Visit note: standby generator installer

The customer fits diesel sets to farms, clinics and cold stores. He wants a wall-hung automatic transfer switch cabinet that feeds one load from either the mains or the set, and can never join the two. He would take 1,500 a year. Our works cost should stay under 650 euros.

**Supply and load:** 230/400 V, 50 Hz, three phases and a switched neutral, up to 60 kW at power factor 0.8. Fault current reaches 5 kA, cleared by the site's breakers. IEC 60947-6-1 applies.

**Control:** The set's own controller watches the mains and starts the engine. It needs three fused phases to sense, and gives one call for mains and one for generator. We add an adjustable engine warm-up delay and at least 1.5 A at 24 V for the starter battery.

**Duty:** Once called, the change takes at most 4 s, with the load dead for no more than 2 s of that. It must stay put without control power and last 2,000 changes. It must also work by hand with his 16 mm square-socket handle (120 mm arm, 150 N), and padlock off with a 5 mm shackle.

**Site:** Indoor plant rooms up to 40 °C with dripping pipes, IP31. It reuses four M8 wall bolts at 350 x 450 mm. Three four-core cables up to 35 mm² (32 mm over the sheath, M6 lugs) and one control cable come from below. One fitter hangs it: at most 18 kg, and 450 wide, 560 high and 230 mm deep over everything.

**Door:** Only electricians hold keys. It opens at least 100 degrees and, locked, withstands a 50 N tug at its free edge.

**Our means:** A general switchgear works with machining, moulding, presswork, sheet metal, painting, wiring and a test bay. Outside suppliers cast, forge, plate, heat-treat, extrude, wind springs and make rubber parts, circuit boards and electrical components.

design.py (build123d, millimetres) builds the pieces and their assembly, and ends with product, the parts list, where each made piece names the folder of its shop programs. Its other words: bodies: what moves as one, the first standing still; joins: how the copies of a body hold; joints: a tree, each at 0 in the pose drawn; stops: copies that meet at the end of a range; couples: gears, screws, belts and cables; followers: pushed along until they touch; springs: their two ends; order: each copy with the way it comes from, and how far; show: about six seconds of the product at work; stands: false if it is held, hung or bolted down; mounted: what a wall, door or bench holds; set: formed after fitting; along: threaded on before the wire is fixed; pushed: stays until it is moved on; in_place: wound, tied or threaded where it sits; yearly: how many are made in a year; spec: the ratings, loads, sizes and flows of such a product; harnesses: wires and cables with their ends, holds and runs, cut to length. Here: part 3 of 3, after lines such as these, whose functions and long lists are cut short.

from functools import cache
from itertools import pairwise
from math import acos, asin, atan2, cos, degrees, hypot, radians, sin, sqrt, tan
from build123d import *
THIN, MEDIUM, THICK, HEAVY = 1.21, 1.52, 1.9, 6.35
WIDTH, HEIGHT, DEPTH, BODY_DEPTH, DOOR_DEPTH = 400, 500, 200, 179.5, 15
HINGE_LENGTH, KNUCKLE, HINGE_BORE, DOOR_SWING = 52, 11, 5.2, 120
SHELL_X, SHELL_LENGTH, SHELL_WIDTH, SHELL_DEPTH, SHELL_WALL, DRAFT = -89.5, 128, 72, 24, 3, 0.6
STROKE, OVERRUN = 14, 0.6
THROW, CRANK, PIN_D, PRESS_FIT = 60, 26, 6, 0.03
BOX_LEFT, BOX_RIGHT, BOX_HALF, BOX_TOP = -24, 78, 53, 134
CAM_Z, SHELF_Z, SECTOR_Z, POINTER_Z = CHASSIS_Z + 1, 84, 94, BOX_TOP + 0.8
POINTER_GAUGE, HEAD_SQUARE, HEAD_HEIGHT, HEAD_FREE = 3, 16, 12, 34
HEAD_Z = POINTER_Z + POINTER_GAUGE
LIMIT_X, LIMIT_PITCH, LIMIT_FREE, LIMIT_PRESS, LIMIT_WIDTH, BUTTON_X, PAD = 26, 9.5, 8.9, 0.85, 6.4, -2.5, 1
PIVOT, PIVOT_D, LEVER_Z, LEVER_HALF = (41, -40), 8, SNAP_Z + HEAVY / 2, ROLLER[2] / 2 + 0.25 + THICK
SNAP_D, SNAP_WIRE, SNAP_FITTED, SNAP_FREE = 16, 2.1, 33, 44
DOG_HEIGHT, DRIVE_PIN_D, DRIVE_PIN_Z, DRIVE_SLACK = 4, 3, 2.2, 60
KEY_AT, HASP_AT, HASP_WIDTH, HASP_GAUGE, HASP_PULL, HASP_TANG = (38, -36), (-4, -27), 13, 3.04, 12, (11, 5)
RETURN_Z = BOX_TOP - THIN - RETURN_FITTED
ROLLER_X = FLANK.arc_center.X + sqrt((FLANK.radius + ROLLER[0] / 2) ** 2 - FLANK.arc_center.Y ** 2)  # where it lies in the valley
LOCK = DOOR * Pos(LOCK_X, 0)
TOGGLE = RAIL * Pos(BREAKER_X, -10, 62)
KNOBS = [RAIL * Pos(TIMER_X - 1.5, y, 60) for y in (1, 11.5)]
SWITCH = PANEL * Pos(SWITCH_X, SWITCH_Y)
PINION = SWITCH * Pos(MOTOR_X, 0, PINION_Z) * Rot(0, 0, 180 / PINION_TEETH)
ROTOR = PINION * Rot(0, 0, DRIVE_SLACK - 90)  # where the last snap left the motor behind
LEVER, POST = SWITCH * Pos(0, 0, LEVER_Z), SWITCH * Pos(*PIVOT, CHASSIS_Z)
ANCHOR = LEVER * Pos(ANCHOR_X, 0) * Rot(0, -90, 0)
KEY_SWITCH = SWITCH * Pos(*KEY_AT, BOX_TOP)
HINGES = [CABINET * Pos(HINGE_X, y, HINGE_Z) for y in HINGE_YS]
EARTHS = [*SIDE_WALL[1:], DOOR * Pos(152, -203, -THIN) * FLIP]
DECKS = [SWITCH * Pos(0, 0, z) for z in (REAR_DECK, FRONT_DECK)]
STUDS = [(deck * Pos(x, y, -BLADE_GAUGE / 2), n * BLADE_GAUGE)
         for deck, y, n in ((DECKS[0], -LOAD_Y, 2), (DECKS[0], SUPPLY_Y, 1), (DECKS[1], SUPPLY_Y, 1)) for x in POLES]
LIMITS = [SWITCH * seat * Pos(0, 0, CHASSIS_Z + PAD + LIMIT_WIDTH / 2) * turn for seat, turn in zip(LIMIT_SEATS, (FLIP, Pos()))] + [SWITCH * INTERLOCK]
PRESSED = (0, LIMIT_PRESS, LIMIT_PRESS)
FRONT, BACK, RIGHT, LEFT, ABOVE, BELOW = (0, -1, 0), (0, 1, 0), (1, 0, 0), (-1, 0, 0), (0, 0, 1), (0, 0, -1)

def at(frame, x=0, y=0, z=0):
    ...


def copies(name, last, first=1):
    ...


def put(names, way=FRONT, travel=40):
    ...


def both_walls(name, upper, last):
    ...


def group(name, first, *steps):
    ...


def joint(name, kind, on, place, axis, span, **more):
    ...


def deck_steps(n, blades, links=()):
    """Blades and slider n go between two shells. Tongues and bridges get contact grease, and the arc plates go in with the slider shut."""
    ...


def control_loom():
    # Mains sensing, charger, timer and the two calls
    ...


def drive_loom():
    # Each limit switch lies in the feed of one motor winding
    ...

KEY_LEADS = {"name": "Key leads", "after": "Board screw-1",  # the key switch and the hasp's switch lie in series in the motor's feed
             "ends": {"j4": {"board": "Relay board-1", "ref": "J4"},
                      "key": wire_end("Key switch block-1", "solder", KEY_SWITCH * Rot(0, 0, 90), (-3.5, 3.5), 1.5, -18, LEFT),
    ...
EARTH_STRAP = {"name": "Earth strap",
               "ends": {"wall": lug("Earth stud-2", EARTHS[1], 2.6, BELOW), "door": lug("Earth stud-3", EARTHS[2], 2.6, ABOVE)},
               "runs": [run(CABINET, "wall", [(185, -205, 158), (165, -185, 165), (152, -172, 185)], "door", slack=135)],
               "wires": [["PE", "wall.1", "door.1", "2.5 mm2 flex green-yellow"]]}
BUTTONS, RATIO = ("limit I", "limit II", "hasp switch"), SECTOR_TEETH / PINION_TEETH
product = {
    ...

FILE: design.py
    "joints": [
        joint("door", "hinge", "cabinet", at(HINGES[0]), ABOVE, [0, DOOR_SWING], after={"lock": 90}, holds_by="hand"),
        joint("lock", "hinge", "door", at(LOCK), BACK, [0, 90], holds_by=["Lock insert-1", "Lock housing-1"]),
        joint("motor", "hinge", "cabinet", at(ROTOR), BACK, [DRIVE_SLACK - 180, DRIVE_SLACK + 2 * THROW * RATIO]),
        joint("pinion", "hinge", "cabinet", at(PINION), BACK, [0, 2 * THROW * RATIO]),
        joint("transfer", "hinge", "cabinet", at(SWITCH, z=SHELF_Z), FRONT, [0, 2 * THROW], holds_by=["Roller-1", "Snap cam-1"]),
        joint("head", "hinge", "transfer", at(SWITCH, z=HEAD_Z), FRONT, [-HEAD_FREE / 2, HEAD_FREE / 2], holds_by="hand"),
        joint("snap lever", "hinge", "cabinet", at(LEVER, *PIVOT), BACK, [0, 13]),
        {"name": "roller", "type": "hinge", "on": "snap lever", "moves": "roller", "at": at(LEVER, ROLLER_X), "axis": FRONT},
        joint("generator poles", "slide", "cabinet", at(DECKS[0], SHELL_X), RIGHT, [0, STROKE]),
        joint("mains poles", "slide", "cabinet", at(DECKS[1], SHELL_X), LEFT, [0, STROKE]),
        joint("hasp", "slide", "cabinet", at(SWITCH, *HASP_AT, BOX_TOP), FRONT, [0, HASP_PULL],
              after={"motor": DRIVE_SLACK + THROW * RATIO}, holds_by="hand"),  # sprung back; a padlock keeps it out
        *[joint(name, "slide", "cabinet", at(place, BUTTON_X, 7), -Plane(place).y_dir, [-press, 1 - press])
          for name, place, press in zip(BUTTONS, LIMITS, PRESSED)],
        joint("auto-manual", "hinge", "cabinet", at(KEY_SWITCH), FRONT, [0, 90], holds_by=["Key plug-1", "Key switch-1"]),
        joint("breaker", "hinge", "cabinet", at(TOGGLE), LEFT, [0, 70], holds_by=["Breaker toggle-1", "Breaker-1"]),
        *[joint(name, "hinge", "cabinet", at(place), BACK, [-135, 135], holds_by=[knob, "Timer-1"])
          for name, place, knob in zip(("delay", "delay range"), KNOBS, copies("Timer knob", 2))]],
    "springs": [{"copy": "Hasp spring-1", "from": ["hasp", at(SWITCH, *HASP_AT, RETURN_Z)], "to": ["cabinet", at(SWITCH, *HASP_AT, BOX_TOP - THIN)]},
                {"copy": "Snap spring-1", "from": ["snap lever", at(ANCHOR, z=SNAP_FITTED)], "to": ["cabinet", at(ANCHOR)]}],
    "stops": [{"joint": name, "at": value, "between": pair} for name, value, *pair in (
        ("door", 0, "Door-1", "Body-1"), ("door", DOOR_SWING, "Door-1", "Hinge leaf-1"),
        ("transfer", 0, "Index cam-1", "Stop post-2"), ("transfer", 2 * THROW, "Index cam-1", "Stop post-1"),
        ("head", -HEAD_FREE / 2, "Square head-1", "Shaft-1"), ("head", HEAD_FREE / 2, "Square head-1", "Shaft-1"),
        ("hasp", 0, "Hasp-1", "Hasp guide-1"), ("hasp", HASP_PULL, "Hasp-1", "Drive cover-1"))],
    "couples": [{"follows": "transfer", "drive": "pinion", "ratio": 1 / RATIO, "between": ["Gear sector-1", "Pinion-1"]}],
    "followers": [
        {"joint": "pinion", "between": ["Pinion-1", "Drive pin-1"], "pushed": True},
        {"joint": "generator poles", "between": ["Slider-1", "Rear crank pin-1"], "pushed": True},
        {"joint": "mains poles", "between": ["Slider-2", "Front crank pin-1"], "pushed": True},
        {"joint": "snap lever", "between": ["Roller-1", "Snap cam-1"], "toward": -1},
        *[{"joint": name, "between": pair, "toward": -1} for name, *pair in zip(BUTTONS, copies("Limit button", 3), ("Index cam-1", "Index cam-1", "Hasp-1"))]],
    "order": [  # terminal and earth nuts are run on loose, and tightened once their lugs are under them
        {"put": ["Body-1"]}, put(copies("Plate stud", 2)), put(["Earth boss-1", *copies("Earth stud", 2)], LEFT),
        put(copies("Hinge leaf", 2), RIGHT), put("Roof-1", ABOVE), put("Floor-1", BELOW),
        group("end bracket", "End bracket-1", put(copies("Shield nut", 2))),
        group("inner bracket", "Inner bracket-1", put(copies("Shield nut", 4, 3))),
        group("poles", "Pole shell-1", *deck_steps(1, range(1, 9)), put("Pole shell-3"), *deck_steps(2, range(9, 13), copies("Load link", 4)),
              put(copies("Tie nut", 4) + copies("Tag", 2)), put("@end bracket", LEFT), put("@inner bracket", RIGHT, 90),
              *[put(copies(name, 12), FRONT, 18) for name in ("Terminal washer", "Lock washer", "Terminal nut")]),
        group("cam", "Snap cam-1", put("Rear crank pin-1")),
        group("lever", "Snap lever-1", put("Roller-1", LEFT), put("Roller pin-1")),
        group("anchor", "Spring anchor-1", put(copies("Anchor nut", 2)), put("Spring boss-1", LEFT)),
        group("sector", "Gear sector-1", put("Front crank pin-1", BACK)),
        {"group": "gear motor", "steps": [{"put": ["Motor-1", "Motor shaft-1"]}, put("Drive pin-1", Plane(ROTOR).x_dir)]},
        group("drive", "Motor plate-1", put(copies("Standoff nut", 4), BACK), put(copies("Wall nut", 2), BELOW), put(copies("Wall nut", 4, 3), ABOVE),
              put("Front bush-1"), put("@gear motor", BACK), put(copies("Motor lock washer", 2)), put(copies("Motor screw", 2)),
              put("Pinion-1"), put("Pinion clip-1", -Plane(PINION).x_dir, 15), put(copies("Standoff", 4))),
        group("cover", "Drive cover-1", put(["Key switch-1", "Key switch block-1", "Key plug-1"]), put("Key switch nut-1", BACK)),
        group("guide", "Hasp guide-1", put([*copies("Wall nut", 6, 5), "Switch pad-3"], ABOVE),
              put(["Limit switch-3", "Limit button-3"], ABOVE), put(copies("Interlock screw", 2), ABOVE)),
        group("hasp", "Hasp-1", put("Hasp spring-1", RIGHT)),
        group("switch", "Chassis-1", put(copies("Cover nut", 3), BELOW), put(copies("Cover nut", 5, 4), ABOVE),
              put(["Rear bush-1", *copies("Stop post", 2), *copies("Switch pad", 2)]), put(copies("Stop nut", 2), BACK),
              *[put([f"Limit switch-{n}", f"Limit button-{n}"]) for n in (1, 2)], put(copies("Limit screw", 4)), put(copies("Limit nut", 4), BACK),
              *[put(c) for c in ("Index cam-1", "Spacer-1", "@cam", "Lever post-1", "@lever", "Post washer-1", "Post screw-1")], put("Post nut-1", BACK),
              put("@poles", FRONT, 120), put(copies("Tie washer", 4), BACK), put(copies("Tie lock washer", 4), BACK), put(copies("Tie screw", 4), BACK, 110),
              put("@drive", RIGHT, 100), *both_walls("Wall lock washer", 2, 4), *both_walls("Wall screw", 2, 4),
              put("Shaft-1", FRONT, 120), put("Thrust washer-1", BACK), put("Shaft clip-1", BELOW, 12),
              put("Snap spring-1", RIGHT), put("@anchor", RIGHT), put(copies("Anchor lock washer", 2), BACK), put(copies("Anchor screw", 2), BACK),
              put("@sector", FRONT, 70), {"put": ["@guide"], "path": [[0, 0, 0.9], [0, -100, 0]]},
              put(copies("Wall lock washer", 6, 5), BELOW), put(copies("Wall screw", 6, 5), BELOW), put("Relay board-1"), put(copies("Board screw", 4)),
              *[put(c, FRONT, 60) for c in ("@hasp", "Sleeve-1", "Lock disc-1", "Spacer-2")], put("@cover", FRONT, 140),
              *both_walls("Cover washer", 3, 5), *both_walls("Cover screw", 3, 5), put(["Hasp cap-1", "Pointer-1"]),
              put("Square head-1"), put("Head washer-1"), put("Head lock washer-1"), put("Head screw-1")),
        group("panel", "Mounting plate-1", put(copies("Clinch nut", 4) + copies("Panel nut", 8), BACK),
              put(["Rail-1", "Long duct-1", "Tag-3", "Tie mount-1", *copies("Short duct", 2)]), put(copies("Panel screw", 8)),
              put("@switch"), put(copies("Chassis screw", 4)),
              *[put(c) for c in ("End stop-1", *copies("Rail terminal", 9), *copies("Fuse terminal", 3),
                                 ["Breaker-1", "Breaker toggle-1"], ["Timer-1", *copies("Timer knob", 2)], "Charger-1")]),
        put("Gland plate-1", BELOW), put(copies("Floor washer", 2), BELOW), put(copies("Floor screw", 2), BELOW), put(copies("Floor nut", 2), ABOVE),
        put(copies("Earth washer", 2), LEFT), put(copies("Earth nut", 2), LEFT),
        put(copies("Backing nut", 2)), put("@panel", FRONT, 220), put(copies("Plate nut", 2)),
        put(["Long duct lid-1", *copies("Short duct lid", 2)]),
        put("Terminal shield-1", FRONT, 80), put(copies("Shield screw", 4)),
        group("door", "Door-1", put(["Earth stud-3", *copies("Hinge fork", 2)], BACK), put(["Lock housing-1", "Lock insert-1"]),
              *[put(c, BACK) for c in ("Lock nut-1", "Lock cam-1", "Cam washer-1", "Cam lock washer-1", "Cam screw-1", "Earth washer-3", "Earth nut-3")],
              put(["Hazard sign-1", "Notice-1"])),
        group("keys", "Key ring-1", {"put": copies("Switch key", 2), "along": "Key ring-1"}),
        put("@keys", FRONT, 200), put("Door key-1", FRONT, 200), {"put": ["Key tie-1"], "in_place": "tied"},
        {"put": ["@door"], "path": [[15.4, 0, 0], [0, -50, 0]]}, put(copies("Hinge pin", 2), BELOW, 56)],  # then their upper heads are set
    "show": [{"move": {"lock": 90}, "seconds": 0.6}, {"move": {"door": 110}, "seconds": 1.5}, {"move": {"breaker": 70}, "seconds": 0.3},
             *[step for motor, seconds, pinion in ((185, 1.03, 240), (425, 1.33, 480), (240, 1.03, 240), (0, 1.33, 0))
               for step in ({"move": {"motor": motor}, "seconds": seconds, "steady": True}, {"move": {"pinion": pinion}, "seconds": 0.05})]],
    "harnesses": [drive_loom(), KEY_LEADS, control_loom(), EARTH_STRAP],
    "stands": False, "mounted": ["Body-1"],
    # 5 kA holds behind the installer's breakers, and IP31 once the wall and gland plate holes are filled
    "spec": {"size": [WIDTH, DEPTH + 4.5, HEIGHT + 5.5], "volts": 400, "amps": 125, "hz": 50, "ka": 5, "watts_lost": 35, "ip": "IP31", "grams": 15800,
             "mates": [["Rail-1", "DIN rail"], *[[c, "DIN foot"] for c in ("Breaker-1", "Timer-1", "Charger-1", "Rail terminal-1", "Fuse terminal-1")],
                       *[[f"Terminal stud-{n}", "stud M6", at(STUDS[n - 1][0], z=STUDS[n - 1][1]), FRONT] for n in (1, 5, 9)],
                       ["Earth stud-1", "stud M6", at(EARTHS[0], z=2.6), LEFT]],
             "work": [{"drive": "motor", "by": "motor", "out": "mains poles", "travel": 13.5, "newtons": 126, "rated": 2400}],
             "loads": [{"joint": "transfer", "newton_metres": 18}]},  # a hand's 150 N on a 120 mm handle
}
